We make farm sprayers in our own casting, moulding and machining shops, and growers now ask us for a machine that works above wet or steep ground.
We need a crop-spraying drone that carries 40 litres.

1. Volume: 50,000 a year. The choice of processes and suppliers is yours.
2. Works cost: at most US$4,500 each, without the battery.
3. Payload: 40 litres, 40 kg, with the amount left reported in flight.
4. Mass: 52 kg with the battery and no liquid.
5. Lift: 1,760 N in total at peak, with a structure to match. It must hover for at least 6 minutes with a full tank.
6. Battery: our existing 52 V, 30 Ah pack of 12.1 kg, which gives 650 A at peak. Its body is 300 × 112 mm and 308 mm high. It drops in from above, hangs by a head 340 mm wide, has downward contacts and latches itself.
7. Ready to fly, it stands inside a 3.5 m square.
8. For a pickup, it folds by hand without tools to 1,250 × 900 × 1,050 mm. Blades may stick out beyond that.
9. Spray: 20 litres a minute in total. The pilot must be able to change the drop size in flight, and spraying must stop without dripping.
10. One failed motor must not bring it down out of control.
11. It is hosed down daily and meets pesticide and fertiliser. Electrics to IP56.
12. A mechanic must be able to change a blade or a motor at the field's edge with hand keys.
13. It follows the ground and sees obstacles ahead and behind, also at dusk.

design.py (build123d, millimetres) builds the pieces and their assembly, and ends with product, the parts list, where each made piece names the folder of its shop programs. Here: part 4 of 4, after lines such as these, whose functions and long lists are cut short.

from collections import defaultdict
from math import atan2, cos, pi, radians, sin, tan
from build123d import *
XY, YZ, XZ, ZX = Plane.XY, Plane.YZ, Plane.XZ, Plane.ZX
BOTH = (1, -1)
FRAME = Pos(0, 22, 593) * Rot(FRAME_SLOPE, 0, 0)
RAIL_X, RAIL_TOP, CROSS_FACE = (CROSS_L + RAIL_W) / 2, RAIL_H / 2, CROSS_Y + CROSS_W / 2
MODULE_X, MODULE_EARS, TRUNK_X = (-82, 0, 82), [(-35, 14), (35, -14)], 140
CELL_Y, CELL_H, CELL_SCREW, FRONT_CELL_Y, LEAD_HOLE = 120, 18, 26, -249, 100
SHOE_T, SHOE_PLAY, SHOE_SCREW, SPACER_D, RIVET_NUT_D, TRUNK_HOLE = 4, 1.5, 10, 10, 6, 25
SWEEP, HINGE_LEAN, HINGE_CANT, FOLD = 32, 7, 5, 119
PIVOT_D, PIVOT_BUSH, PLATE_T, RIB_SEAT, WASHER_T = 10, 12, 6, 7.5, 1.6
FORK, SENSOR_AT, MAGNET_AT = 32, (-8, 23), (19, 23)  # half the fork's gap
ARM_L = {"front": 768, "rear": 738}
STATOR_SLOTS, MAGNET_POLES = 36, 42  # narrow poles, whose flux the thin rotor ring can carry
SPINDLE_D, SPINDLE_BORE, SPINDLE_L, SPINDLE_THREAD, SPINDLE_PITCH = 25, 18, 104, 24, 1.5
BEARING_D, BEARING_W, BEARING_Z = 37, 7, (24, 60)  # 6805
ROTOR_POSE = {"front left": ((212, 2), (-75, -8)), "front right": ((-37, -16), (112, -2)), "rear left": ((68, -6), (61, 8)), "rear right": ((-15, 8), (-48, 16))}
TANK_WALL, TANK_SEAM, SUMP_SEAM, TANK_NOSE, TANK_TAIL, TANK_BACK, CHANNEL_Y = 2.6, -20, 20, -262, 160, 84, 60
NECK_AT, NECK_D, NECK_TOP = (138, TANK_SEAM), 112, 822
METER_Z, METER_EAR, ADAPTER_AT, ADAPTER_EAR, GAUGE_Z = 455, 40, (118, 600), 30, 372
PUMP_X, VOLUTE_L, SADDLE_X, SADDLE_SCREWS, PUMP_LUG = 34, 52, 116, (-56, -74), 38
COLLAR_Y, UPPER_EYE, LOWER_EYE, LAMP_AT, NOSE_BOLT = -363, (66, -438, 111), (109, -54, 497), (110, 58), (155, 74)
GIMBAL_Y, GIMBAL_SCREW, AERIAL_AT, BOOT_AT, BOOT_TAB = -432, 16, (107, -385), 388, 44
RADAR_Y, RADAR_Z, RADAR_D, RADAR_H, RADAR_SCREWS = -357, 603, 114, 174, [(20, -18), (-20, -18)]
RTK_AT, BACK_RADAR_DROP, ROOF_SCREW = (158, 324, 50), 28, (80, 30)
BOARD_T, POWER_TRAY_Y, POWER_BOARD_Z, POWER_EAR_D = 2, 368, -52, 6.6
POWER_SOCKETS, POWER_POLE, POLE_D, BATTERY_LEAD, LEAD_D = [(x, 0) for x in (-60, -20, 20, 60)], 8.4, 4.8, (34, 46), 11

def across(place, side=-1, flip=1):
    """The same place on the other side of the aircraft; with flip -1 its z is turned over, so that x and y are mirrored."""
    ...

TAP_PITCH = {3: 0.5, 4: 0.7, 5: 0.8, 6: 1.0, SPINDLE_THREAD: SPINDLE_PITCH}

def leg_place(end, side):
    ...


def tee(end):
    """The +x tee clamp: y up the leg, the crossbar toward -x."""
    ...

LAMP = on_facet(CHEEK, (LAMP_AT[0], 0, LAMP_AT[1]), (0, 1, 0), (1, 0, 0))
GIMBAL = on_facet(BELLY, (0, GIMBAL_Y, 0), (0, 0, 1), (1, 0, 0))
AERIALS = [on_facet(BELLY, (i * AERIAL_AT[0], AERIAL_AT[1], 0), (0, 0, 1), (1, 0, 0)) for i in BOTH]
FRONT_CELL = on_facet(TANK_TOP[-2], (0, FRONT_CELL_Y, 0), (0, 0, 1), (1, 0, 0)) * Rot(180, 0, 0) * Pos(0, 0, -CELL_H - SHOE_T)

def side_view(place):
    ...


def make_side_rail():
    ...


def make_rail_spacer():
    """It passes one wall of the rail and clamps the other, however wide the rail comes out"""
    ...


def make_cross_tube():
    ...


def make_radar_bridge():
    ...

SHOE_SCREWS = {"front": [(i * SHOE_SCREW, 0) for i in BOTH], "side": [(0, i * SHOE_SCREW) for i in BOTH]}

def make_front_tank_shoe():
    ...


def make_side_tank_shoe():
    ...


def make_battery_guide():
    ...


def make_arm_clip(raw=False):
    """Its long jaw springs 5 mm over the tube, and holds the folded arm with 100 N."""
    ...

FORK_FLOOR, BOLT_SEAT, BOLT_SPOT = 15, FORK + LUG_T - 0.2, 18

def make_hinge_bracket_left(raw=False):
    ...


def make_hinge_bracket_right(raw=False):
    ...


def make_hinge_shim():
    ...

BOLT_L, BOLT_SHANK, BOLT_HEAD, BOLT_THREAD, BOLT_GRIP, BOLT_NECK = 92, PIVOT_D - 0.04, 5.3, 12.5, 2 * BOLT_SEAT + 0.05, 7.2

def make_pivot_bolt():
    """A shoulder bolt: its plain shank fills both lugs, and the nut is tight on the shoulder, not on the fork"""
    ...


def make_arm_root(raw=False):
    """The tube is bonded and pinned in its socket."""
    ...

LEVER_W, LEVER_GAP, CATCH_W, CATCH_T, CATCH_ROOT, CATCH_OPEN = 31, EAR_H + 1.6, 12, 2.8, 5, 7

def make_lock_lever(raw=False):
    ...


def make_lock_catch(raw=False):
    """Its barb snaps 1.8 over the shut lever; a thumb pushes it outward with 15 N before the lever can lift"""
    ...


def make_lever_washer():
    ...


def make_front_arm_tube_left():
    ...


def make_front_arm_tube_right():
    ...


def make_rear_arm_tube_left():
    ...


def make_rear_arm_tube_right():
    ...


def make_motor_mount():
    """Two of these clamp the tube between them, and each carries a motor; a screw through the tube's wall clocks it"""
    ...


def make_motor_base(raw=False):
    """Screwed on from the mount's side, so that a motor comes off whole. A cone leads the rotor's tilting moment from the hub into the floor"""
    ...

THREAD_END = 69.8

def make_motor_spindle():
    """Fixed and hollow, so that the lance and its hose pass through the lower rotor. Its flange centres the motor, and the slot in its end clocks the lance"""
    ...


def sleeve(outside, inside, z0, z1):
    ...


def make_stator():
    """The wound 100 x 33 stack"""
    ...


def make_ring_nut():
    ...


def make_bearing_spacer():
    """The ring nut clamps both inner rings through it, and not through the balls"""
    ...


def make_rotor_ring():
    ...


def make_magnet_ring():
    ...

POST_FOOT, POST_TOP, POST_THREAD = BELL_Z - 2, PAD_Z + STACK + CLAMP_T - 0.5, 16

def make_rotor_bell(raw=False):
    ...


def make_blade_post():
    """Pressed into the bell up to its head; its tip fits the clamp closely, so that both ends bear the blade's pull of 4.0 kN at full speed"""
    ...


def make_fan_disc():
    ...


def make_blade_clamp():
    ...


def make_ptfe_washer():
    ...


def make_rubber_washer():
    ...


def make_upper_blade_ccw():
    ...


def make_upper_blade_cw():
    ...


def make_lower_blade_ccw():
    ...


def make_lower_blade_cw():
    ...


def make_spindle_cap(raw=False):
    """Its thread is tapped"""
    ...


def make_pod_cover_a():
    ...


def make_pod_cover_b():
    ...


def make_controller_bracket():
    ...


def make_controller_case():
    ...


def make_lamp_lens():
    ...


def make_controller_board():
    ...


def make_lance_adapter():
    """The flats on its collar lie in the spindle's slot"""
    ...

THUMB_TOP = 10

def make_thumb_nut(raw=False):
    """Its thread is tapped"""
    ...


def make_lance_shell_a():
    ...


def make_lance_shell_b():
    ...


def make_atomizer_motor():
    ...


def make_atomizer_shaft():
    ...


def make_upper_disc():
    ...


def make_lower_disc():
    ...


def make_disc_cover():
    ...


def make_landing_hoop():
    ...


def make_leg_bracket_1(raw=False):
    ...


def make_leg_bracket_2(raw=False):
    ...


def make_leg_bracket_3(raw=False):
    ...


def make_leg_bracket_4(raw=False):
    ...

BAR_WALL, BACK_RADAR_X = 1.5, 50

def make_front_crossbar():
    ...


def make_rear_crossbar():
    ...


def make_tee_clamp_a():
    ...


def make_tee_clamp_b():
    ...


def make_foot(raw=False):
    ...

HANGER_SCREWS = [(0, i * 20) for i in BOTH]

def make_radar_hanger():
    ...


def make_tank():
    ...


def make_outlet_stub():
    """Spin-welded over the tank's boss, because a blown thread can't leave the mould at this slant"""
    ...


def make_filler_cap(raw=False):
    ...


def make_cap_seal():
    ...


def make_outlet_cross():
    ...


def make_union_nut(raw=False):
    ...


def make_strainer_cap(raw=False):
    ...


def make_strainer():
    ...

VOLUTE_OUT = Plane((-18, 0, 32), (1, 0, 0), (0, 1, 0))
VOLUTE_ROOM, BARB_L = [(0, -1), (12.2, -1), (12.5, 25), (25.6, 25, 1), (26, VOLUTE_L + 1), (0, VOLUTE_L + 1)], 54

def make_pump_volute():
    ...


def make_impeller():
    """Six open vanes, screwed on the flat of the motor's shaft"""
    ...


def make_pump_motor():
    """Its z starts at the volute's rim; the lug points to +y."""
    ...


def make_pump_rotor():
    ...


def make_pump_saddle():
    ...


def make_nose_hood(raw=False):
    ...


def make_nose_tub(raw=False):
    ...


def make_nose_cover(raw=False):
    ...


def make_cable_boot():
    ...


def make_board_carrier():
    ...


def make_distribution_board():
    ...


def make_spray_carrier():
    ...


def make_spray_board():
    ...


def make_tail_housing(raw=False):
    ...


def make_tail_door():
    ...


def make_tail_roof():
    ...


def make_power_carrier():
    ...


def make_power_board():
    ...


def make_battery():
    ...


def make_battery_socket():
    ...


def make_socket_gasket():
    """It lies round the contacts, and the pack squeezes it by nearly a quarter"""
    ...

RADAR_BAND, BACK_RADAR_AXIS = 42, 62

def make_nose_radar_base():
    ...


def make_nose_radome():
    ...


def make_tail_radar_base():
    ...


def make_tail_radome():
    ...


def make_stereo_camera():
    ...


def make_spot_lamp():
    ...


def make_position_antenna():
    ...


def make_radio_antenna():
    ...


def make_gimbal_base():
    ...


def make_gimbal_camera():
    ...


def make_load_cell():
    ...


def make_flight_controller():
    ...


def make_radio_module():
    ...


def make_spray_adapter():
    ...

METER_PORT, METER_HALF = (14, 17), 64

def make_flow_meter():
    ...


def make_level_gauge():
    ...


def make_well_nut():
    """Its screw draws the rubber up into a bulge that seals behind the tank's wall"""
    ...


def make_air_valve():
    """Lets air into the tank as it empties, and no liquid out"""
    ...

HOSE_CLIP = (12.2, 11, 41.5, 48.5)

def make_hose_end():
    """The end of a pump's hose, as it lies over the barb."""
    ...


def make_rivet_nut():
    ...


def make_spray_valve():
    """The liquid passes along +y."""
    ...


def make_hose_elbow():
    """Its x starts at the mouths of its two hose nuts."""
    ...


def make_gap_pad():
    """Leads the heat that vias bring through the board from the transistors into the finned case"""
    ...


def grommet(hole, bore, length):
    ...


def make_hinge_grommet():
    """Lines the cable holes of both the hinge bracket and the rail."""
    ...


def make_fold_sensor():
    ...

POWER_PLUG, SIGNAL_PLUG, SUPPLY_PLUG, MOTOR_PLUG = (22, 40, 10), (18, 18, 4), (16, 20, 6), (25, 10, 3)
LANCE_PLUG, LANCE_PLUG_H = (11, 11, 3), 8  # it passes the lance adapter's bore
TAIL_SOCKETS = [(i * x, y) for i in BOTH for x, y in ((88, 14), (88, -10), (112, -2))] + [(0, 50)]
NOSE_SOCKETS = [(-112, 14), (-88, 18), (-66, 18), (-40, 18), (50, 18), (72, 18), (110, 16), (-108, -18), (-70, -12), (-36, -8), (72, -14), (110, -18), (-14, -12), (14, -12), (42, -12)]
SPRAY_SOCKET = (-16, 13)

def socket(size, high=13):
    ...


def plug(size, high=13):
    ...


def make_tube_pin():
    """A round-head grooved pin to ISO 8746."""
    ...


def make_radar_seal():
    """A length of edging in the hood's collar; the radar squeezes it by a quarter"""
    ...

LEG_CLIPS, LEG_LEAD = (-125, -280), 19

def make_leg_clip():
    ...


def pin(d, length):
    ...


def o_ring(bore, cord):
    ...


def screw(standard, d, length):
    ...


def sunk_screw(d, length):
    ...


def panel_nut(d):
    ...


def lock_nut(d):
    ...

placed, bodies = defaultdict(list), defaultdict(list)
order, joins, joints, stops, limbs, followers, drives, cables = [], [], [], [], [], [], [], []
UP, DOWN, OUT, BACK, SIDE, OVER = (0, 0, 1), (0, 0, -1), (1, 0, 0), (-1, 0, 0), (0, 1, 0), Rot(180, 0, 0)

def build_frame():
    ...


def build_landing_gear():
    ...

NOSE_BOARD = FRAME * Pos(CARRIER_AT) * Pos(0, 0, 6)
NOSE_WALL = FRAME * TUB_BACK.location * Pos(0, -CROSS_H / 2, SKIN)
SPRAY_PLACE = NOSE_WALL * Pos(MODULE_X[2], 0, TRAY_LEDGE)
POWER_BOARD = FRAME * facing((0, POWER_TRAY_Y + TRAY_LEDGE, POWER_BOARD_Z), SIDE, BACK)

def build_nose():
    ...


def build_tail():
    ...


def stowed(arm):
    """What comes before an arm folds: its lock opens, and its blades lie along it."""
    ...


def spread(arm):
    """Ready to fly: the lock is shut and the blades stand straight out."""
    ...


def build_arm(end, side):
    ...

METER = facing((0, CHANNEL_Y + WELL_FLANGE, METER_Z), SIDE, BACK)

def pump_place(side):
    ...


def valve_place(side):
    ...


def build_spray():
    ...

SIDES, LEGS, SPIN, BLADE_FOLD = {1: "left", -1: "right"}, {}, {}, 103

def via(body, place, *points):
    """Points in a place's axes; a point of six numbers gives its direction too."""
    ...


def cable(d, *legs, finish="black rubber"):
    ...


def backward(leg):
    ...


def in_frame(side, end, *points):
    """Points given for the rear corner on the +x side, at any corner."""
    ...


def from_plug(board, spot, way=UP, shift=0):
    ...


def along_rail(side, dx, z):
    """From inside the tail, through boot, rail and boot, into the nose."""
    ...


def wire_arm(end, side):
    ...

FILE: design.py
def wire_body():
    nose = lambda n, way=UP: from_plug(NOSE_BOARD, NOSE_SOCKETS[n], way)
    frame = lambda *points: via("frame", FRAME, *points)
    controller = lambda x, y: via("frame", NOSE_WALL, (x, y, 27.5, *DOWN))
    for k, side in enumerate(BOTH):
        cable(6, from_plug(POWER_BOARD, TAIL_SOCKETS[3 - 3 * k]), in_frame(side, "rear", (120, 418, -14)), along_rail(side, 5.5, 0), in_frame(side, "front", (105, 410, -4)), backward(nose((10, 8)[k])))
        cable(2.5, frame((side * RTK_AT[0], RTK_AT[1], RTK_AT[2] - 8, *DOWN)), in_frame(side, "rear", (130, 330, 33), (110, 356, 35, 0, 1, 0), (130, 388, 18)), along_rail(side, 5, 7), in_frame(side, "front", (50, 404, 16)), controller(side * 18, 16))
        cable(2.5, frame((side * UPPER_EYE[0], UPPER_EYE[1], UPPER_EYE[2] - 22, *DOWN), (side * 30, -420, 36)), controller(side * 8, 16))
        cable(2.5, frame((side * LOWER_EYE[0], 22 - LOWER_EYE[2], LOWER_EYE[1], *SIDE), (side * 90, -452, -30), (side * 30, -425, -8)), controller(side * 8, -8))
        cable(3, via("frame", FRAME * across(LAMP, side), (0, 0, -8, *DOWN)), frame((side * 108, -440, 20)), backward(nose((11, 7)[k])))
        cable(2, via("frame", FRAME * AERIALS[k], (0, 0, -6, *DOWN)), frame((side * 102, -370, -68), (side * 90, -366, -54), (MODULE_X[0] + side * 25, -366, -50)), via("frame", NOSE_WALL, (MODULE_X[0] + side * 12, -24, 8, *SIDE)))
        # Pump, meter and valve
        pump = pump_place(side)
        cable(10, via("frame", pump * VOLUTE_OUT.location, (0, 0, BARB_L, *UP)), via("frame", METER, (-side * METER_PORT[0], -METER_HALF, METER_PORT[1], *SIDE)), finish=HOSE)
        cable(10, via("frame", METER, (-side * METER_PORT[0], METER_HALF, METER_PORT[1], *SIDE), (-side * 60, 108, 55)), via("frame", valve_place(side), (6, -24, 18, *SIDE)), finish=HOSE)
        rise = [(130, 98, 470), (ADAPTER_AT[0], 93, ADAPTER_AT[1] - 16, *UP)] if side > 0 else [(-130, 98, 470), (-90, 94, 595), (ADAPTER_AT[0] - 24, 93, ADAPTER_AT[1] + 11, *OUT)]
        cable(5, via("frame", pump, (0, 44, VOLUTE_L + 75, *SIDE)), via("frame", Pos(), *rise))
        cable(3, via("frame", valve_place(side), (0, -12, 46, 0, -1, 0)), via("frame", Pos(), (ADAPTER_AT[0] + side * 10, 128, 585), (ADAPTER_AT[0] + side * 10, TANK_BACK + 20.5, ADAPTER_AT[1], 0, -1, 0)))
        cable(2.5, in_frame(side, "rear", (178, CELL_Y - 12, 38, -1, 0, 0), (166, LEAD_HOLE + 6, 18), (176, LEAD_HOLE, 0, 1, 0, 0), (RAIL_X + 5, 70, -7, 0, -1, 0)), along_rail(side, 5, -7)[3:], frame((side * 60, -398, -14)), backward(nose(3)))
        cable(13.5, frame((side * 11, 317, 35, *SIDE), (side * 11, 380, 35, *SIDE), (side * 23, 416, 14)), via("frame", POWER_BOARD, (-side * BATTERY_LEAD[0], BATTERY_LEAD[1], BOARD_T, *DOWN)), finish=("red rubber", "black rubber")[k])
    cable(3, via("frame", METER, (0, 38, 29, *SIDE)), via("frame", Pos(), (20, 93, 575), (ADAPTER_AT[0] - 24, 95, ADAPTER_AT[1] - 9, *OUT)))
    cable(3, via("frame", Pos(), (0, CHANNEL_Y + 7, GAUGE_Z, *SIDE), (10, 104, 410), (30, 100, 545), (ADAPTER_AT[0] - 24, 95, ADAPTER_AT[1] - 12, *OUT)))
    cable(6, via("frame", Pos(), (ADAPTER_AT[0] + 24, 97, ADAPTER_AT[1] + 10, *OUT)), frame((176, LEAD_HOLE, 0, 1, 0, 0), (RAIL_X - 5, 60, 14, 0, -1, 0), (RAIL_X - 5, -180, 14, 0, -1, 0)), along_rail(1, 5.5, 5)[3:], backward(nose(6)))
    cable(2.5, via("frame", FRONT_CELL, (0, -9.5, 8, 0, -1, 0), (-42, -26, 2)), frame((-55, -360, 50), (-48, -395, 20)), backward(nose(3)))
    cable(4, via("frame", Pos(0, RADAR_Y, RADAR_Z), (0, -37, 0, *DOWN)), frame((-25, -412, 30)), backward(nose(9)))
    cable(3, via("frame", FRAME * GIMBAL, (0, 0, 0, *DOWN)), frame((0, -445, -69), (0, -453, -50), (0, -420, -16)), controller(0, -14))
    cable(4, nose(12), frame((-50, -415, -6)), via("frame", NOSE_WALL, (MODULE_X[0], 4, 17.5, *DOWN)))
    cable(5, nose(13), controller(17, -4))
    cable(3, backward(controller(-20, -4)), frame((-45, -408, -2)), via("frame", NOSE_WALL, (MODULE_X[0] + 14, -8, 17.5, *DOWN)))  # the pictures, to the radio
    cable(4, frame((19, 308, 35, *OUT), (28, 335, 35, *SIDE), (28, 372, 35, *SIDE), (40, 410, 32), (16, 432, 6)), backward(from_plug(POWER_BOARD, TAIL_SOCKETS[6])))  # the battery's data
    cable(6, nose(14), frame((52, -418, 2)), backward(from_plug(SPRAY_PLACE, SPRAY_SOCKET)))
    # The tail radar's lead climbs the right rear leg
    bar, leg = Pos(0, *side_view(tee("rear"))), leg_place("rear", -1)
    cable(4, via("frame", bar, (BACK_RADAR_X + 22, 0, -60, *OUT), (78, 22, -25), (20, 22, -10), (-150, 20, 0)), via("frame", leg, (10, 24, -330), *((0, LEG_LEAD, z, *UP) for z in LEG_CLIPS[::-1])),
          frame((-90, 400, -104, *UP), (-92, 410, -75), (-130, 410, -25)), along_rail(-1, 5.5, -5), backward(nose(0)))


HOSE = "#dde6e6 rubber"


def lay_cables():
    for end in ARM_L:
        for side in BOTH:
            wire_arm(end, side)
    wire_body()


def copies(name, part):
    return [place * part for place in placed[name]]


def made(folder, material, finish, *threads, **words):
    return {"folder": folder, "material": material, "finish": finish, **({"threads": list(threads)} if threads else {}), **words}


def bought(name, finish, material, grams, *threads):
    return {"bought": name, "finish": finish, "material": material, "grams": grams, **({"threads": list(threads)} if threads else {})}


def thread(d, z0, z1, pitch=None, male=False, on=Pos()):
    return {"male": male, "d": d, "pitch": pitch or TAP_PITCH[d], "from": (on * Pos(0, 0, z0)).position, "to": (on * Pos(0, 0, z1)).position}


if __name__ == "__main__":
    build_frame()
    build_landing_gear()
    build_nose()
    build_tail()
    for end in ARM_L:
        for side in BOTH:
            build_arm(end, side)
    build_spray()
    lay_cables()
    assembly = Compound(children=[
        *copies("Side rail", make_side_rail()),  # Side rail
        *copies("Cross tube", make_cross_tube()),  # Cross tube
        *copies("Radar bridge", make_radar_bridge()),  # Radar bridge
        *copies("Battery guide", make_battery_guide()),  # Battery guide
        *copies("Front tank shoe", make_front_tank_shoe()),  # Front tank shoe
        *copies("Side tank shoe", make_side_tank_shoe()),  # Side tank shoe
        *copies("Arm clip", make_arm_clip()),  # Arm clip
        *copies("Hinge bracket left", make_hinge_bracket_left()),  # Hinge bracket left
        *copies("Hinge bracket right", make_hinge_bracket_right()),  # Hinge bracket right
        *copies("Hinge shim", make_hinge_shim()),  # Hinge shim
        *copies("Pivot bolt", make_pivot_bolt()),  # Pivot bolt
        *copies("Arm root", make_arm_root()),  # Arm root
        *copies("Lock lever", make_lock_lever()),  # Lock lever
        *copies("Lock catch", make_lock_catch()),  # Lock catch
        *copies("Lever washer", make_lever_washer()),  # Lever washer
        *copies("Motor mount", make_motor_mount()),  # Motor mount
        *copies("Motor base", make_motor_base()),  # Motor base
        *copies("Motor spindle", make_motor_spindle()),  # Motor spindle
        *copies("Bearing spacer", make_bearing_spacer()),  # Bearing spacer
        *copies("Rotor ring", make_rotor_ring()),  # Rotor ring
        *copies("Rotor bell", make_rotor_bell()),  # Rotor bell
        *copies("Blade post", make_blade_post()),  # Blade post
        *copies("Fan disc", make_fan_disc()),  # Fan disc
        *copies("Blade clamp", make_blade_clamp()),  # Blade clamp
        *copies("PTFE washer", make_ptfe_washer()),  # PTFE washer
        *copies("Rubber washer", make_rubber_washer()),  # Rubber washer
        *copies("Upper blade ccw", make_upper_blade_ccw()),  # Upper blade ccw
        *copies("Upper blade cw", make_upper_blade_cw()),  # Upper blade cw
        *copies("Lower blade ccw", make_lower_blade_ccw()),  # Lower blade ccw
        *copies("Lower blade cw", make_lower_blade_cw()),  # Lower blade cw
        *copies("Spindle cap", make_spindle_cap()),  # Spindle cap
        *copies("Pod cover a", make_pod_cover_a()),  # Pod cover a
        *copies("Pod cover b", make_pod_cover_b()),  # Pod cover b
        *copies("Controller bracket", make_controller_bracket()),  # Controller bracket
        *copies("Controller case", make_controller_case()),  # Controller case
        *copies("Front lamp lens", make_lamp_lens()),  # Front lamp lens
        *copies("Rear lamp lens", make_lamp_lens()),  # Rear lamp lens
        *copies("Controller board", make_controller_board()),  # Controller board
        *copies("Lance adapter", make_lance_adapter()),  # Lance adapter
        *copies("Thumb nut", make_thumb_nut()),  # Thumb nut
        *copies("Lance shell a", make_lance_shell_a()),  # Lance shell a
        *copies("Lance shell b", make_lance_shell_b()),  # Lance shell b
        *copies("Upper disc", make_upper_disc()),  # Upper disc
        *copies("Lower disc", make_lower_disc()),  # Lower disc
        *copies("Disc cover", make_disc_cover()),  # Disc cover
        *copies("Landing hoop", make_landing_hoop()),  # Landing hoop
        *copies("Leg bracket 1", make_leg_bracket_1()),  # Leg bracket 1
        *copies("Leg bracket 2", make_leg_bracket_2()),  # Leg bracket 2
        *copies("Leg bracket 3", make_leg_bracket_3()),  # Leg bracket 3
        *copies("Leg bracket 4", make_leg_bracket_4()),  # Leg bracket 4
        *copies("Front crossbar", make_front_crossbar()),  # Front crossbar
        *copies("Rear crossbar", make_rear_crossbar()),  # Rear crossbar
        *copies("Tee clamp a", make_tee_clamp_a()),  # Tee clamp a
        *copies("Tee clamp b", make_tee_clamp_b()),  # Tee clamp b
        *copies("Foot", make_foot()),  # Foot
        *copies("Radar hanger", make_radar_hanger()),  # Radar hanger
        *copies("Tank", make_tank()),  # Tank
        *copies("Outlet stub", make_outlet_stub()),  # Outlet stub
        *copies("Filler cap", make_filler_cap()),  # Filler cap
        *copies("Cap seal", make_cap_seal()),  # Cap seal
        *copies("Outlet cross", make_outlet_cross()),  # Outlet cross
        *copies("Union nut", make_union_nut()),  # Union nut
        *copies("Strainer cap", make_strainer_cap()),  # Strainer cap
        *copies("Pump volute", make_pump_volute()),  # Pump volute
        *copies("Impeller", make_impeller()),  # Impeller
        *copies("Pump saddle", make_pump_saddle()),  # Pump saddle
        *copies("Nose hood", make_nose_hood()),  # Nose hood
        *copies("Nose tub", make_nose_tub()),  # Nose tub
        *copies("Nose cover", make_nose_cover()),  # Nose cover
        *copies("Cable boot", make_cable_boot()),  # Cable boot
        *copies("Board carrier", make_board_carrier()),  # Board carrier
        *copies("Spray carrier", make_spray_carrier()),  # Spray carrier
        *copies("Distribution board", make_distribution_board()),  # Distribution board
        *copies("Spray board", make_spray_board()),  # Spray board
        *copies("Tail housing", make_tail_housing()),  # Tail housing
        *copies("Tail door", make_tail_door()),  # Tail door
        *copies("Tail roof", make_tail_roof()),  # Tail roof
        *copies("Power carrier", make_power_carrier()),  # Power carrier
        *copies("Power board", make_power_board()),  # Power board
        *copies("Front arm tube left", make_front_arm_tube_left()),  # Front arm tube left
        *copies("Front arm tube right", make_front_arm_tube_right()),  # Front arm tube right
        *copies("Rear arm tube left", make_rear_arm_tube_left()),  # Rear arm tube left
        *copies("Rear arm tube right", make_rear_arm_tube_right()),  # Rear arm tube right
        *copies("Stator", make_stator()),  # Stator
        *copies("Magnet ring", make_magnet_ring()),  # Magnet ring
        *copies("Ring nut", make_ring_nut()),  # Ring nut
        *copies("Atomizer motor", make_atomizer_motor()),  # Atomizer motor
        *copies("Atomizer shaft", make_atomizer_shaft()),  # Atomizer shaft
        *copies("Strainer", make_strainer()),  # Strainer
        *copies("Pump motor", make_pump_motor()),  # Pump motor
        *copies("Pump rotor", make_pump_rotor()),  # Pump rotor
        *copies("Battery", make_battery()),  # Battery
        *copies("Battery socket", make_battery_socket()),  # Battery socket
        *copies("Socket gasket", make_socket_gasket()),  # Socket gasket
        *copies("Nose radar base", make_nose_radar_base()),  # Nose radar base
        *copies("Nose radome", make_nose_radome()),  # Nose radome
        *copies("Tail radar base", make_tail_radar_base()),  # Tail radar base
        *copies("Tail radome", make_tail_radome()),  # Tail radome
        *copies("Stereo camera", make_stereo_camera()),  # Stereo camera
        *copies("Spot lamp", make_spot_lamp()),  # Spot lamp
        *copies("Position antenna", make_position_antenna()),  # Position antenna
        *copies("Radio antenna", make_radio_antenna()),  # Radio antenna
        *copies("Gimbal base", make_gimbal_base()),  # Gimbal base
        *copies("Gimbal camera", make_gimbal_camera()),  # Gimbal camera
        *copies("Load cell", make_load_cell()),  # Load cell
        *copies("Flight controller", make_flight_controller()),  # Flight controller
        *copies("Radio module", make_radio_module()),  # Radio module
        *copies("Spray adapter", make_spray_adapter()),  # Spray adapter
        *copies("Flow meter", make_flow_meter()),  # Flow meter
        *copies("Level gauge", make_level_gauge()),  # Level gauge
        *copies("Gauge nut", sleeve(26, 16, 0, 6)),  # Gauge nut
        *copies("Well nut", make_well_nut()),  # Well nut
        *copies("Air valve", make_air_valve()),  # Air valve
        *copies("Hose end", make_hose_end()),  # Hose end
        *copies("Hose clip", sleeve(*HOSE_CLIP)),  # Hose clip
        *copies("Hose sleeve", sleeve(20.3, 16, 0, 22)),  # Hose sleeve
        *copies("Rivet nut", make_rivet_nut()),  # Rivet nut
        *copies("Rail spacer", make_rail_spacer()),  # Rail spacer
        *copies("Blade washer", sleeve(15, 5.3, 0, 1.2)),  # Blade washer
        *copies("Panel nut M8", panel_nut(8)),  # Panel nut M8
        *copies("Panel nut M12", panel_nut(12)),  # Panel nut M12
        *copies("Panel nut M16", panel_nut(16)),  # Panel nut M16
        *copies("Spray valve", make_spray_valve()),  # Spray valve
        *copies("Hose grommet", grommet(25, 23, 2.2)),  # Hose grommet
        *copies("Hinge grommet", make_hinge_grommet()),  # Hinge grommet
        *copies("Pivot bush", sleeve(PIVOT_BUSH + 0.03, PIVOT_D, 0, BOLT_SEAT - FORK)),  # Pivot bush
        *copies("Leg clip", make_leg_clip()),  # Leg clip
        *copies("Radar seal", make_radar_seal()),  # Radar seal
        *copies("Trunk grommet", grommet(TRUNK_HOLE, 22.6, 15)),  # Trunk grommet
        *copies("Gap pad", make_gap_pad()),  # Gap pad
        *copies("Hose elbow", make_hose_elbow()),  # Hose elbow
        *copies("Fold sensor", make_fold_sensor()),  # Fold sensor
        *copies("Power socket", socket(POWER_PLUG)),  # Power socket
        *copies("Power plug", plug(POWER_PLUG)),  # Power plug
        *copies("Signal socket", socket(SIGNAL_PLUG)),  # Signal socket
        *copies("Signal plug", plug(SIGNAL_PLUG)),  # Signal plug
        *copies("Supply socket", socket(SUPPLY_PLUG, 9.5)),  # Supply socket
        *copies("Supply plug", plug(SUPPLY_PLUG, 9.5)),  # Supply plug
        *copies("Motor socket", socket(MOTOR_PLUG)),  # Motor socket
        *copies("Motor plug", plug(MOTOR_PLUG)),  # Motor plug
        *copies("Lance socket", socket(LANCE_PLUG, LANCE_PLUG_H)),  # Lance socket
        *copies("Lance plug", plug(LANCE_PLUG, LANCE_PLUG_H)),  # Lance plug
        *copies("Bearing outer ring", sleeve(BEARING_D, 28.9, 0, BEARING_W)),  # Bearing outer ring
        *copies("Bearing inner ring", sleeve(28.8, SPINDLE_D, 0, BEARING_W)),  # Bearing inner ring
        *copies("Lock pin", pin(6, 32)),  # Lock pin
        *copies("Tube pin", make_tube_pin()),  # Tube pin
        *copies("Sensor magnet", pin(6, 3)),  # Sensor magnet
        *copies("Union seal", o_ring(31, 3)),  # Union seal
        *copies("Strainer seal", o_ring(32, 3)),  # Strainer seal
        *copies("Pump seal", o_ring(48, 2.2)),  # Pump seal
        *copies("Gauge seal", o_ring(18, 2)),  # Gauge seal
        *copies("Cover insert", sleeve(4, 3, -4, 0)),  # Cover insert
        *copies("Shoe screw", sunk_screw(4, 10)),  # Shoe screw
        *copies("Disc washer", sleeve(7, 3.2, 0, 0.5)),  # Disc washer
        *copies("Stop washer", sleeve(9, 5.3, 0, 1)),  # Stop washer
        *copies("Frame washer", sleeve(12, 6.4, 0, WASHER_T)),  # Frame washer
        *copies("Pivot washer", sleeve(16, 8.4, 0, WASHER_T)),  # Pivot washer
        *copies("Lock nut M3", lock_nut(3)),  # Lock nut M3
        *copies("Lock nut M4", lock_nut(4)),  # Lock nut M4
        *copies("Lock nut M8", lock_nut(8)),  # Lock nut M8
        *copies("Frame screw", screw("ISO4762", 6, 50)),  # Frame screw
        *copies("Motor screw", screw("ISO4762", 6, 16)),  # Motor screw
        *copies("Mount screw", screw("ISO4762", 5, 20)),  # Mount screw
        *copies("Top screw", screw("ISO4762", 5, 16)),  # Top screw
        *copies("Leg screw", screw("ISO4762", 5, 12)),  # Leg screw
        *copies("Blade screw", screw("ISO7380", 5, 16)),  # Blade screw
        *copies("Cross screw", screw("ISO4762", 4, 45)),  # Cross screw
        *copies("Module screw", screw("ISO4762", 4, 16)),  # Module screw
        *copies("Hanger screw", screw("ISO4762", 4, 30)),  # Hanger screw
        *copies("Unit screw", screw("ISO4762", 4, 12)),  # Unit screw
        *copies("Long screw", screw("ISO4762", 4, 40)),  # Long screw
        *copies("Stop screw", screw("ISO4762", 5, 10)),  # Stop screw
        *copies("Controller screw", screw("ISO7380", 3, 20)),  # Controller screw
        *copies("Fan screw", screw("ISO7380", 3, 12)),  # Fan screw
        *copies("Boot screw", screw("ISO7380", 3, 10)),  # Boot screw
        *copies("Cover screw", screw("ISO4762", 3, 8)),  # Cover screw
        *copies("Saddle screw", screw("TAPPING", 4.2, 16)),  # Saddle screw
        *copies("Tapping screw", screw("TAPPING", 3.5, 13)),  # Tapping screw
        *copies("Carrier screw", screw("TAPPING", 3.5, 9.5)),  # Carrier screw
        *copies("Shell screw", screw("TAPPING", 2.9, 13)),  # Shell screw
        *copies("Tray screw", screw("TAPPING", 2.9, 19)),  # Tray screw
        *copies("Small screw", screw("TAPPING", 2.9, 9.5)),  # Small screw
    ])
    product = {
        "name": "Coaxial 40 litre crop spraying drone",
        "yearly": 50000,
        "pieces": {
            "Side rail": made("side_rail", "aluminium 6061-T6", "#202124 anodised aluminium"),
            "Cross tube": made("cross_tube", "aluminium 6061-T6", "#202124 anodised aluminium"),
            "Radar bridge": made("radar_bridge", "aluminium 6061-T6", "#202124 anodised aluminium"),
            "Battery guide": made("battery_guide", "PA6-GF30", "#1d1e21 plastic"),
            "Front tank shoe": made("front_tank_shoe", "aluminium 6063-T6", "#202124 anodised aluminium"),
            "Side tank shoe": made("side_tank_shoe", "aluminium 6063-T6", "#202124 anodised aluminium"),
            "Arm clip": made("arm_clip", "PA6-GF30", "#1d1e21 plastic"),
            "Hinge bracket left": made("hinge_bracket_left", "aluminium A380", "#202124 paint"),
            "Hinge bracket right": made("hinge_bracket_right", "aluminium A380", "#202124 paint"),
            "Hinge shim": made("hinge_shim", "stainless steel 304", "stainless steel"),
            "Pivot bolt": made("pivot_bolt", "bolt steel 23MnB4", "zinc steel", thread(8, -BOLT_L, BOLT_THREAD - BOLT_L, 1.25, True)),
            "Arm root": made("arm_root", "aluminium A380", "#202124 paint"),
            "Lock lever": made("lock_lever", "aluminium A380", "#202124 paint"),
            "Lock catch": made("lock_catch", "PA6", "#1d1e21 plastic"),
            "Lever washer": made("lever_washer", "rubber EPDM", "black rubber"),
            "Motor mount": made("motor_mount", "aluminium 6061-T6", "aluminium"),
            "Motor base": made("motor_base", "aluminium A380", "#202124 paint"),
            "Motor spindle": made("motor_spindle", "alloy steel 42CrMo4", "blackened steel", thread(SPINDLE_THREAD, SPINDLE_L, THREAD_END, SPINDLE_PITCH, True)),
            "Bearing spacer": made("bearing_spacer", "aluminium 6061-T6", "aluminium"),
            "Rotor ring": made("rotor_ring", "mild steel S235", "#303236 paint"),
            "Rotor bell": made("rotor_bell", "aluminium A380", "#202124 paint"),
            "Blade post": made("blade_post", "aluminium 7075-T6", "#202124 anodised aluminium", thread(5, POST_TOP, POST_TOP - POST_THREAD)),
            "Fan disc": made("fan_disc", "PA6-GF30", "#1d1e21 plastic"),
            "Blade clamp": made("blade_clamp", "aluminium 6061-T6", "#202124 anodised aluminium"),
            "PTFE washer": made("ptfe_washer", "PTFE", "white plastic"),
            "Rubber washer": made("rubber_washer", "rubber EPDM", "black rubber"),
            "Upper blade ccw": made("upper_blade_ccw", "PA6-CF30", "#1d1e21 plastic"),
            "Upper blade cw": made("upper_blade_cw", "PA6-CF30", "#1d1e21 plastic"),
            "Lower blade ccw": made("lower_blade_ccw", "PA6-CF30", "#1d1e21 plastic"),
            "Lower blade cw": made("lower_blade_cw", "PA6-CF30", "#1d1e21 plastic"),
            "Spindle cap": made("spindle_cap", "PA6-GF30", "#1d1e21 plastic", thread(SPINDLE_THREAD, -8, 0, SPINDLE_PITCH)),
            "Pod cover a": made("pod_cover_a", "PP", "#26272b plastic"),
            "Pod cover b": made("pod_cover_b", "PP", "#26272b plastic"),
            "Controller bracket": made("controller_bracket", "aluminium 6063-T6", "#202124 anodised aluminium"),
            "Controller case": made("controller_case", "aluminium A380", "#37383b paint"),
            "Front lamp lens": made("lamp_lens", "PC", "#ff3420 plastic"),
            "Rear lamp lens": made("lamp_lens", "PC", "#30e070 plastic"),
            "Controller board": made("controller_board", "FR4", "green plastic"),
            "Lance adapter": made("lance_adapter", "aluminium 6061-T6", "#202124 anodised aluminium"),
            "Thumb nut": made("thumb_nut", "PA6-GF30", "#1d1e21 plastic", thread(SPINDLE_THREAD, THUMB_TOP, 0, SPINDLE_PITCH)),
            "Lance shell a": made("lance_shell_a", "PA6-GF30", "#1d1e21 plastic"),
            "Lance shell b": made("lance_shell_b", "PA6-GF30", "#1d1e21 plastic"),
            "Upper disc": made("upper_disc", "PP-GF30", "#1d1e21 plastic"),
            "Lower disc": made("lower_disc", "PP-GF30", "#1d1e21 plastic"),
            "Disc cover": made("disc_cover", "PP-GF30", "#1d1e21 plastic"),
            "Landing hoop": made("landing_hoop", "aluminium 6061-T6", "#202124 anodised aluminium"),
            "Leg bracket 1": made("leg_bracket_1", "aluminium A380", "#202124 paint"),
            "Leg bracket 2": made("leg_bracket_2", "aluminium A380", "#202124 paint"),
            "Leg bracket 3": made("leg_bracket_3", "aluminium A380", "#202124 paint"),
            "Leg bracket 4": made("leg_bracket_4", "aluminium A380", "#202124 paint"),
            "Front crossbar": made("front_crossbar", "aluminium 6061-T6", "#202124 anodised aluminium"),
            "Rear crossbar": made("rear_crossbar", "aluminium 6061-T6", "#202124 anodised aluminium"),
            "Tee clamp a": made("tee_clamp_a", "PA6-GF30", "#1d1e21 plastic"),
            "Tee clamp b": made("tee_clamp_b", "PA6-GF30", "#1d1e21 plastic"),
            "Foot": made("foot", "PA6-GF30", "#1d1e21 plastic"),
            "Radar hanger": made("radar_hanger", "aluminium 6063-T6", "#202124 anodised aluminium"),
            "Tank": made("tank", "HDPE", "#eceef5 plastic"),
            "Outlet stub": made("outlet_stub", "HDPE", "#eceef5 plastic"),
            "Filler cap": made("filler_cap", "PP", "#1d1e21 plastic"),
            "Cap seal": made("cap_seal", "rubber FKM", "black rubber"),
            "Outlet cross": made("outlet_cross", "PP-GF30", "#1d1e21 plastic"),
            "Union nut": made("union_nut", "PP", "#1d1e21 plastic"),
            "Strainer cap": made("strainer_cap", "PP", "#1d1e21 plastic"),
            "Pump volute": made("pump_volute", "PP-GF30", "#1d1e21 plastic"),
            "Impeller": made("impeller", "PP-GF30", "#1d1e21 plastic"),
            "Pump saddle": made("pump_saddle", "PP-GF30", "#1d1e21 plastic"),
            "Nose hood": made("nose_hood", "ASA", "#aeb3bd plastic"),
            "Nose tub": made("nose_tub", "ASA", "#aeb3bd plastic"),
            "Nose cover": made("nose_cover", "ASA", "#aeb3bd plastic"),
            "Cable boot": made("cable_boot", "ASA", "#34363a plastic"),
            "Board carrier": made("board_carrier", "PA6-GF30 V0", "#1d1e21 plastic"),
            "Spray carrier": made("spray_carrier", "PA6-GF30 V0", "#1d1e21 plastic"),
            "Distribution board": made("distribution_board", "FR4", "black plastic"),
            "Spray board": made("spray_board", "FR4", "green plastic"),
            "Tail housing": made("tail_housing", "ASA", "#aeb3bd plastic"),
            "Tail door": made("tail_door", "ASA", "#aeb3bd plastic"),
            "Tail roof": made("tail_roof", "ASA", "#aeb3bd plastic"),
            "Power carrier": made("power_carrier", "PA6-GF30 V0", "#1d1e21 plastic"),
            "Power board": made("power_board", "FR4", "black plastic"),
            "Front arm tube left": bought("carbon fibre tube 50 x 46 x 756, drilled left-hand", "#24262c plastic", "carbon fibre", 340),
            "Front arm tube right": bought("carbon fibre tube 50 x 46 x 756, drilled right-hand", "#24262c plastic", "carbon fibre", 340),
            "Rear arm tube left": bought("carbon fibre tube 50 x 46 x 726, drilled left-hand", "#24262c plastic", "carbon fibre", 326),
            "Rear arm tube right": bought("carbon fibre tube 50 x 46 x 726, drilled right-hand", "#24262c plastic", "carbon fibre", 326),
            "Stator": bought(f"frameless outrunner motor 10033, {STATOR_SLOTS} slots, {MAGNET_POLES} poles, 48 rpm/V, 52 V 4000 W", "copper", "copper", 830),
            "Magnet ring": bought(f"frameless outrunner motor 10033, {STATOR_SLOTS} slots, {MAGNET_POLES} poles, 48 rpm/V, 52 V 4000 W", "nickel", "steel", 220),
            "Ring nut": bought("slotted ring nut M24 x 1.5", "stainless steel", "stainless steel 304", 17, thread(SPINDLE_THREAD, 0, 8, SPINDLE_PITCH)),
            "Atomizer motor": bought("sealed brushless atomizer motor 52 V 150 W with built-in driver (speed input, tacho output), feed passage, 0.2 bar check valve and hose nut", "#1d1e21 plastic", "aluminium", 125),
            "Atomizer shaft": bought("sealed brushless atomizer motor 52 V 150 W with built-in driver (speed input, tacho output), feed passage, 0.2 bar check valve and hose nut", "stainless steel", "stainless steel 316", 12, thread(3, -16.8, -8)),
            "Strainer": bought("mesh strainer 24 x 67, 50 mesh", "stainless steel", "stainless steel 316", 12),
            "Pump motor": bought("canned magnetic-drive pump motor 52 V 150 W with built-in driver (speed input, tacho output)", "#1d1e21 plastic", "PP", 400),
            "Pump rotor": bought("canned magnetic-drive pump motor 52 V 150 W with built-in driver (speed input, tacho output)", "#3a3c40 plastic", "PP", 60, thread(3, -19.7, -10.7)),
            "Battery": bought("lithium battery pack 14S 52 V 30 Ah with switch, fuse, protection, thermistor, CAN charge gauge and latch", "#5c6067 plastic", "PC", 12100),
            "Battery socket": bought("battery blade socket with floating power and data contacts, 60 V 400 A, 650 A peak", "#1d1e21 plastic", "PA6-GF30 V0", 90),
            "Socket gasket": bought("self-adhesive closed-cell foam gasket 38 x 24 x 2.6", "black rubber", "rubber EPDM", 0.3),
            "Nose radar base": bought("phased-array radar, forward, 15 V 12 W", "#1d1e21 plastic", "aluminium", 380, *(thread(5, 0, 11, on=Pos(*spot)) for spot in RADAR_SCREWS)),
            "Nose radome": bought("phased-array radar, forward, 15 V 12 W", "#aeb3bd plastic", "PC", 260),
            "Tail radar base": bought("phased-array radar, rear and downward, 15 V 12 W", "#1d1e21 plastic", "aluminium", 360, *(thread(4, 0, 10, on=Pos(y, BACK_RADAR_AXIS, 22) * XZ.location) for _, y in HANGER_SCREWS)),
            "Tail radome": bought("phased-array radar, rear and downward, 15 V 12 W", "#aeb3bd plastic", "PC", 220),
            "Stereo camera": bought("sealed stereo camera head 5 V 0.5 W", "#1d1e21 plastic", "aluminium", 14, thread(16, 0, -22, 1, True)),
            "Spot lamp": bought("twin LED spot lamp 15 V 8 W", "#1d1e21 plastic", "aluminium", 30, thread(16, 0, -8, 1, True)),
            "Position antenna": bought("RTK satellite antenna", "#c4c8d0 plastic", "ASA", 55, thread(12, 0, -8, 1, True)),
            "Radio antenna": bought("stub antenna 2.4 and 5.8 GHz", "#1d1e21 plastic", "ABS", 10, thread(8, 0, -6, 1, True)),
            "Gimbal base": bought("camera with tilt servo motor 15 V 4 W", "#1d1e21 plastic", "aluminium", 60, *(thread(3, 0, 8, on=Pos(i * GIMBAL_SCREW, 0)) for i in BOTH)),
            "Gimbal camera": bought("camera with tilt servo motor 15 V 4 W", "#1d1e21 plastic", "aluminium", 55),
            "Load cell": bought("load cell 50 kg", "#202124 paint", "aluminium", 40, *(thread(4, CELL_H, CELL_H - 8, on=Pos(*spot)) for spot in SHOE_SCREWS["front"])),
            "Flight controller": bought("sealed flight controller with inertial unit and RTK receiver 15 V 10 W", "#3a3c40 plastic", "aluminium", 150),
            "Radio module": bought("sealed radio module 15 V 6 W", "aluminium", "aluminium", 80),
            "Spray adapter": bought("potted junction box, five ways", "#1d1e21 plastic", "PA6", 45),
            "Flow meter": bought("two-channel electromagnetic flow meter with hose nuts", "#1d1e21 plastic", "PP", 170),
            "Level gauge": bought("liquid level probe, M16 bulkhead", "#1d1e21 plastic", "PP", 20, thread(16, 0, -11, 1.5, True)),
            "Gauge nut": bought("knurled plastic lock nut M16 x 1.5", "#1d1e21 plastic", "PP", 2, thread(16, 0, 6, 1.5)),
            "Well nut": bought("closed-end rubber well nut M4 with brass thread", "black rubber", "rubber FKM", 2, thread(4, -7, -14.5)),
            "Air valve": bought("duckbill air inlet valve for a 12 mm hole", "black rubber", "rubber FKM", 2),
            "Hose end": bought("polyurethane hose 10 x 8", HOSE, "TPU", 0.5),
            "Hose clip": bought("stepless ear clamp 12.3 x 7", "stainless steel", "stainless steel 304", 1.2),
            "Hose sleeve": bought("rubber grommet sleeve 20 x 16 x 22", "black rubber", "rubber EPDM", 3),
            "Rivet nut": bought("blind rivet nut M4 x 11", "stainless steel", "stainless steel 304", 1.4, thread(4, -4, -11)),
            "Rail spacer": made("rail_spacer", "aluminium 7075-T6", "#202124 anodised aluminium"),
            "Blade washer": bought("large washer 15 x 5.3 x 1.2", "stainless steel", "stainless steel 304", 1.5),
            "Panel nut M8": bought("knurled panel nut M8 x 1", "nickel", "brass", 1.5, thread(8, 0, 3, 1)),
            "Panel nut M12": bought("knurled panel nut M12 x 1", "nickel", "brass", 2, thread(12, 0, 3, 1)),
            "Panel nut M16": bought("knurled panel nut M16 x 1", "nickel", "brass", 3, thread(16, 0, 3, 1)),
            "Spray valve": bought("solenoid valve 52 V 4 W, 7 mm bore, with hose nuts", "#1d1e21 plastic", "PP", 95),
            "Hose grommet": bought("rubber grommet for a 25 mm hole", "black rubber", "rubber EPDM", 1),
            "Hinge grommet": bought("rubber grommet for a 26.5 mm hole", "black rubber", "rubber EPDM", 1),
            "Pivot bush": bought("wrapped bronze bush, PTFE-lined, 10 x 12 x 7", "bronze", "phosphor bronze", 2),
            "Leg clip": bought("cable clip for 28 mm tube", "#1d1e21 plastic", "PA6", 2),
            "Radar seal": bought("self-adhesive rubber edge seal, 380 long", "black rubber", "rubber EPDM", 5),
            "Trunk grommet": bought("rubber sleeve grommet for a 25 mm hole", "black rubber", "rubber EPDM", 2),
            "Gap pad": bought("insulating thermal pad 27 x 37 x 0.5", "#8fa0b8 rubber", "silicone", 1.5),
            "Hose elbow": bought("barbed U connector for 10 mm hose, with hose nuts", "#c8c8c8 plastic", "PP", 6),
            "Fold sensor": bought("potted magnetic switch 8 mm", "#1d1e21 plastic", "PA6", 5),
            "Power socket": bought("keyed two-pole connector 60 V 160 A", "#1d1e21 plastic", "PA6-GF30 V0", 16),
            "Power plug": bought("keyed two-pole connector 60 V 160 A", "#1d1e21 plastic", "PA6-GF30 V0", 24),
            "Signal socket": bought("keyed sealed signal connector", "#e6dfcc plastic", "PA6", 3),
            "Signal plug": bought("keyed sealed signal connector", "#1d1e21 plastic", "PA6", 5),
            "Supply socket": bought("keyed sealed angled connector 80 V 90 A, two poles and four signal pins", "#1d1e21 plastic", "PA6-GF30 V0", 6),
            "Supply plug": bought("keyed sealed angled connector 80 V 90 A, two poles and four signal pins", "#1d1e21 plastic", "PA6-GF30 V0", 6),
            "Motor socket": bought("keyed sealed three-pole connector 80 V 90 A", "#1d1e21 plastic", "PA6-GF30 V0", 7),
            "Motor plug": bought("keyed sealed three-pole connector 80 V 90 A", "#1d1e21 plastic", "PA6-GF30 V0", 7),
            "Lance socket": bought("keyed sealed four-pole connector 80 V 10 A", "#1d1e21 plastic", "PA6", 2),
            "Lance plug": bought("keyed sealed four-pole connector 80 V 10 A", "#1d1e21 plastic", "PA6", 2),
            "Bearing outer ring": {"bought": "BEARING 6805"},
            "Bearing inner ring": {"bought": "BEARING 6805"},
            "Lock pin": {"bought": "ISO2338 6x32", "finish": "stainless steel"},
            "Tube pin": bought("round-head grooved pin ISO 8746 4 x 6", "stainless steel", "stainless steel 304", 1),
            "Sensor magnet": {"bought": "MAGNET 6x3"},
            "Union seal": {"bought": "ORING 31x3", "material": "rubber FKM"},
            "Strainer seal": {"bought": "ORING 32x3", "material": "rubber FKM"},
            "Pump seal": {"bought": "ORING 48x2.2", "material": "rubber FKM"},
            "Gauge seal": {"bought": "ORING 18x2", "material": "rubber FKM"},
            "Cover insert": {"bought": "INSERT M3x4"},
            "Shoe screw": {"bought": "ISO10642 M4x10", "finish": "stainless steel"},
            "Disc washer": {"bought": "ISO7089 M3", "finish": "stainless steel"},
            "Stop washer": bought("small washer ISO 7092, 5.3 x 9 x 1", "stainless steel", "stainless steel 304", 0.3),
            "Frame washer": {"bought": "ISO7089 M6", "finish": "stainless steel"},
            "Pivot washer": {"bought": "ISO7089 M8", "finish": "stainless steel"},
            "Lock nut M3": {"bought": "ISO10511 M3", "finish": "stainless steel"},
            "Lock nut M4": {"bought": "ISO10511 M4", "finish": "stainless steel"},
            "Lock nut M8": {"bought": "ISO7040 M8", "finish": "stainless steel"},
            "Frame screw": {"bought": "ISO4762 M6x50 10.9", "finish": "zinc steel"},
            "Motor screw": {"bought": "ISO4762 M6x16", "finish": "stainless steel"},
            "Mount screw": {"bought": "ISO4762 M5x20", "finish": "stainless steel"},
            "Top screw": {"bought": "ISO4762 M5x16", "finish": "stainless steel"},
            "Leg screw": {"bought": "ISO4762 M5x12", "finish": "stainless steel"},
            "Blade screw": {"bought": "ISO7380 M5x16", "finish": "stainless steel"},
            "Cross screw": {"bought": "ISO4762 M4x45", "finish": "stainless steel"},
            "Module screw": {"bought": "ISO4762 M4x16", "finish": "stainless steel"},
            "Hanger screw": {"bought": "ISO4762 M4x30", "finish": "stainless steel"},
            "Unit screw": {"bought": "ISO4762 M4x12", "finish": "stainless steel"},
            "Long screw": {"bought": "ISO4762 M4x40", "finish": "stainless steel"},
            "Stop screw": {"bought": "ISO4762 M5x10", "finish": "stainless steel"},
            "Controller screw": {"bought": "ISO7380 M3x20", "finish": "stainless steel"},

            "Fan screw": {"bought": "ISO7380 M3x12", "finish": "stainless steel"},
            "Boot screw": {"bought": "ISO7380 M3x10", "finish": "stainless steel"},
            "Cover screw": {"bought": "ISO4762 M3x8", "finish": "stainless steel"},
            "Saddle screw": {"bought": "TAPPING 4.2x16", "finish": "stainless steel"},
            "Tapping screw": {"bought": "TAPPING 3.5x13", "finish": "stainless steel"},
            "Carrier screw": {"bought": "TAPPING 3.5x9.5", "finish": "stainless steel"},
            "Shell screw": {"bought": "TAPPING 2.9x13", "finish": "stainless steel"},
            "Tray screw": {"bought": "TAPPING 2.9x19", "finish": "stainless steel"},
            "Small screw": {"bought": "TAPPING 2.9x9.5", "finish": "stainless steel"},
        },
        "bodies": bodies,
        "joins": joins,
        "joints": sorted(joints, key=lambda joint: ("blade" in joint["name"], joint["on"] != "frame")),
        "stops": stops,
        "limbs": limbs,
        "followers": followers,
        "drives": drives,
        "tools": [{"on": "Tank-1", "at": [0, -50, 580], "payload_kg": 40}],
        "balances": True,
        "carries": [{"on": ["Tank-1"], "newtons": 400}],
        # Rails
        #   52 V: battery (30 Ah; 240 A in loaded hover, 620 A peak) - blade socket - two 50 mm2 leads - power board - four 160 A sockets - 16 mm2 pairs to the arms.
        #     The pack's own fuse and protection guard these; an arm has no fuse, which would stop two rotors in flight.
        #   52 V for the spray gear, three fuses on the power board: 10 A to each atomizer (3 A, 7.5 A peak), and 20 A by the left trunk to the distribution board,
        #     which has 8 A for each pump (3 A, 6 A peak) and 1 A for the spray board and valves.
        #   52 V for the avionics, two fuses of 3 A, one in each trunk, to six 100 V converters on the distribution board, each of which limits its own current.
        #   15 V for flight, 1.1 A, from a converter on either fuse, through diodes: the flight controller with its cameras, and nothing else.
        #   15 V from the other four: radio, 0.4 A; nose radar, 0.8 A; tail radar, weighing, flow meter and level gauge, 1 A; lamps, 1.1 A.
        # Drivers and inputs
        #   8 rotor motors, 77 A peak: a controller board each, by a sleeved three-phase lead and plug; no brake or encoder, the three phase currents give the angle.
        #   8 controllers: the CAN bus and a pulse line each, in an arm's signal lead, from the distribution board in front and from the power board and right trunk behind.
        #   2 pumps, 2 valves, flow meter, level gauge: spray board - distribution board - spray cable - adapter on the tank. 2 atomizers: the rear arms' signal leads.
        #     Pumps and atomizers have their three-phase drivers built in; the spray board sets each one's speed and reads its tacho.
        #   4 fold sensors, 2 radars, 2 lamps, the battery's gauge: their own sockets. 3 load cells: one socket, with a bridge amplifier for each.
        #   4 stereo heads, tilt camera, 2 RTK antennas: flight controller, which passes the pictures to the radio by an Ethernet lead. 2 aerials: radio.
        #   Stop: the battery's button cuts the 52 V, and the remote stops the motors; the airframe has no stop button.
        "cables": cables,
        "order": order,
        "show": [{"move": {arm + " catch": CATCH_OPEN for arm in ROTOR_POSE}, "seconds": 0.2},
                 {"move": {name: value for arm in ROTOR_POSE for name, value in stowed(arm).items()}, "seconds": 0.7},
                 *({"move": {f"{end} {side} fold": angle for side in SIDES.values()}, "seconds": 0.6} for end, angle in (("front", FOLD), ("rear", FOLD), ("rear", 0), ("front", 0))),
                 {"move": {name: value for arm in ROTOR_POSE for name, value in spread(arm).items()}, "seconds": 0.7},
                 {"light": True, "move": {"camera tilt": 60} | {arm + " catch": 0 for arm in ROTOR_POSE}, "seconds": 0.4},
                 {"move": {name: 1800 * way for name, way in SPIN.items()} | {"camera tilt": -10}, "seconds": 3.6, "steady": True}],
        "spec": {"grams": 52000, "volts": 52, "ip": 56,
                 "loads": [{"on": f"Motor mount-{k}", "newtons": 440, "way": UP} for k in (1, 3, 5, 7)],
                 "flows": [{"of": "water", "bar": 0.05, "in": (*NECK_AT, NECK_TOP - 10), "out": (pump_place(side) * VOLUTE_OUT.location * Pos(0, 0, BARB_L - 2)).position, "bore": 6} for side in BOTH]},
    }
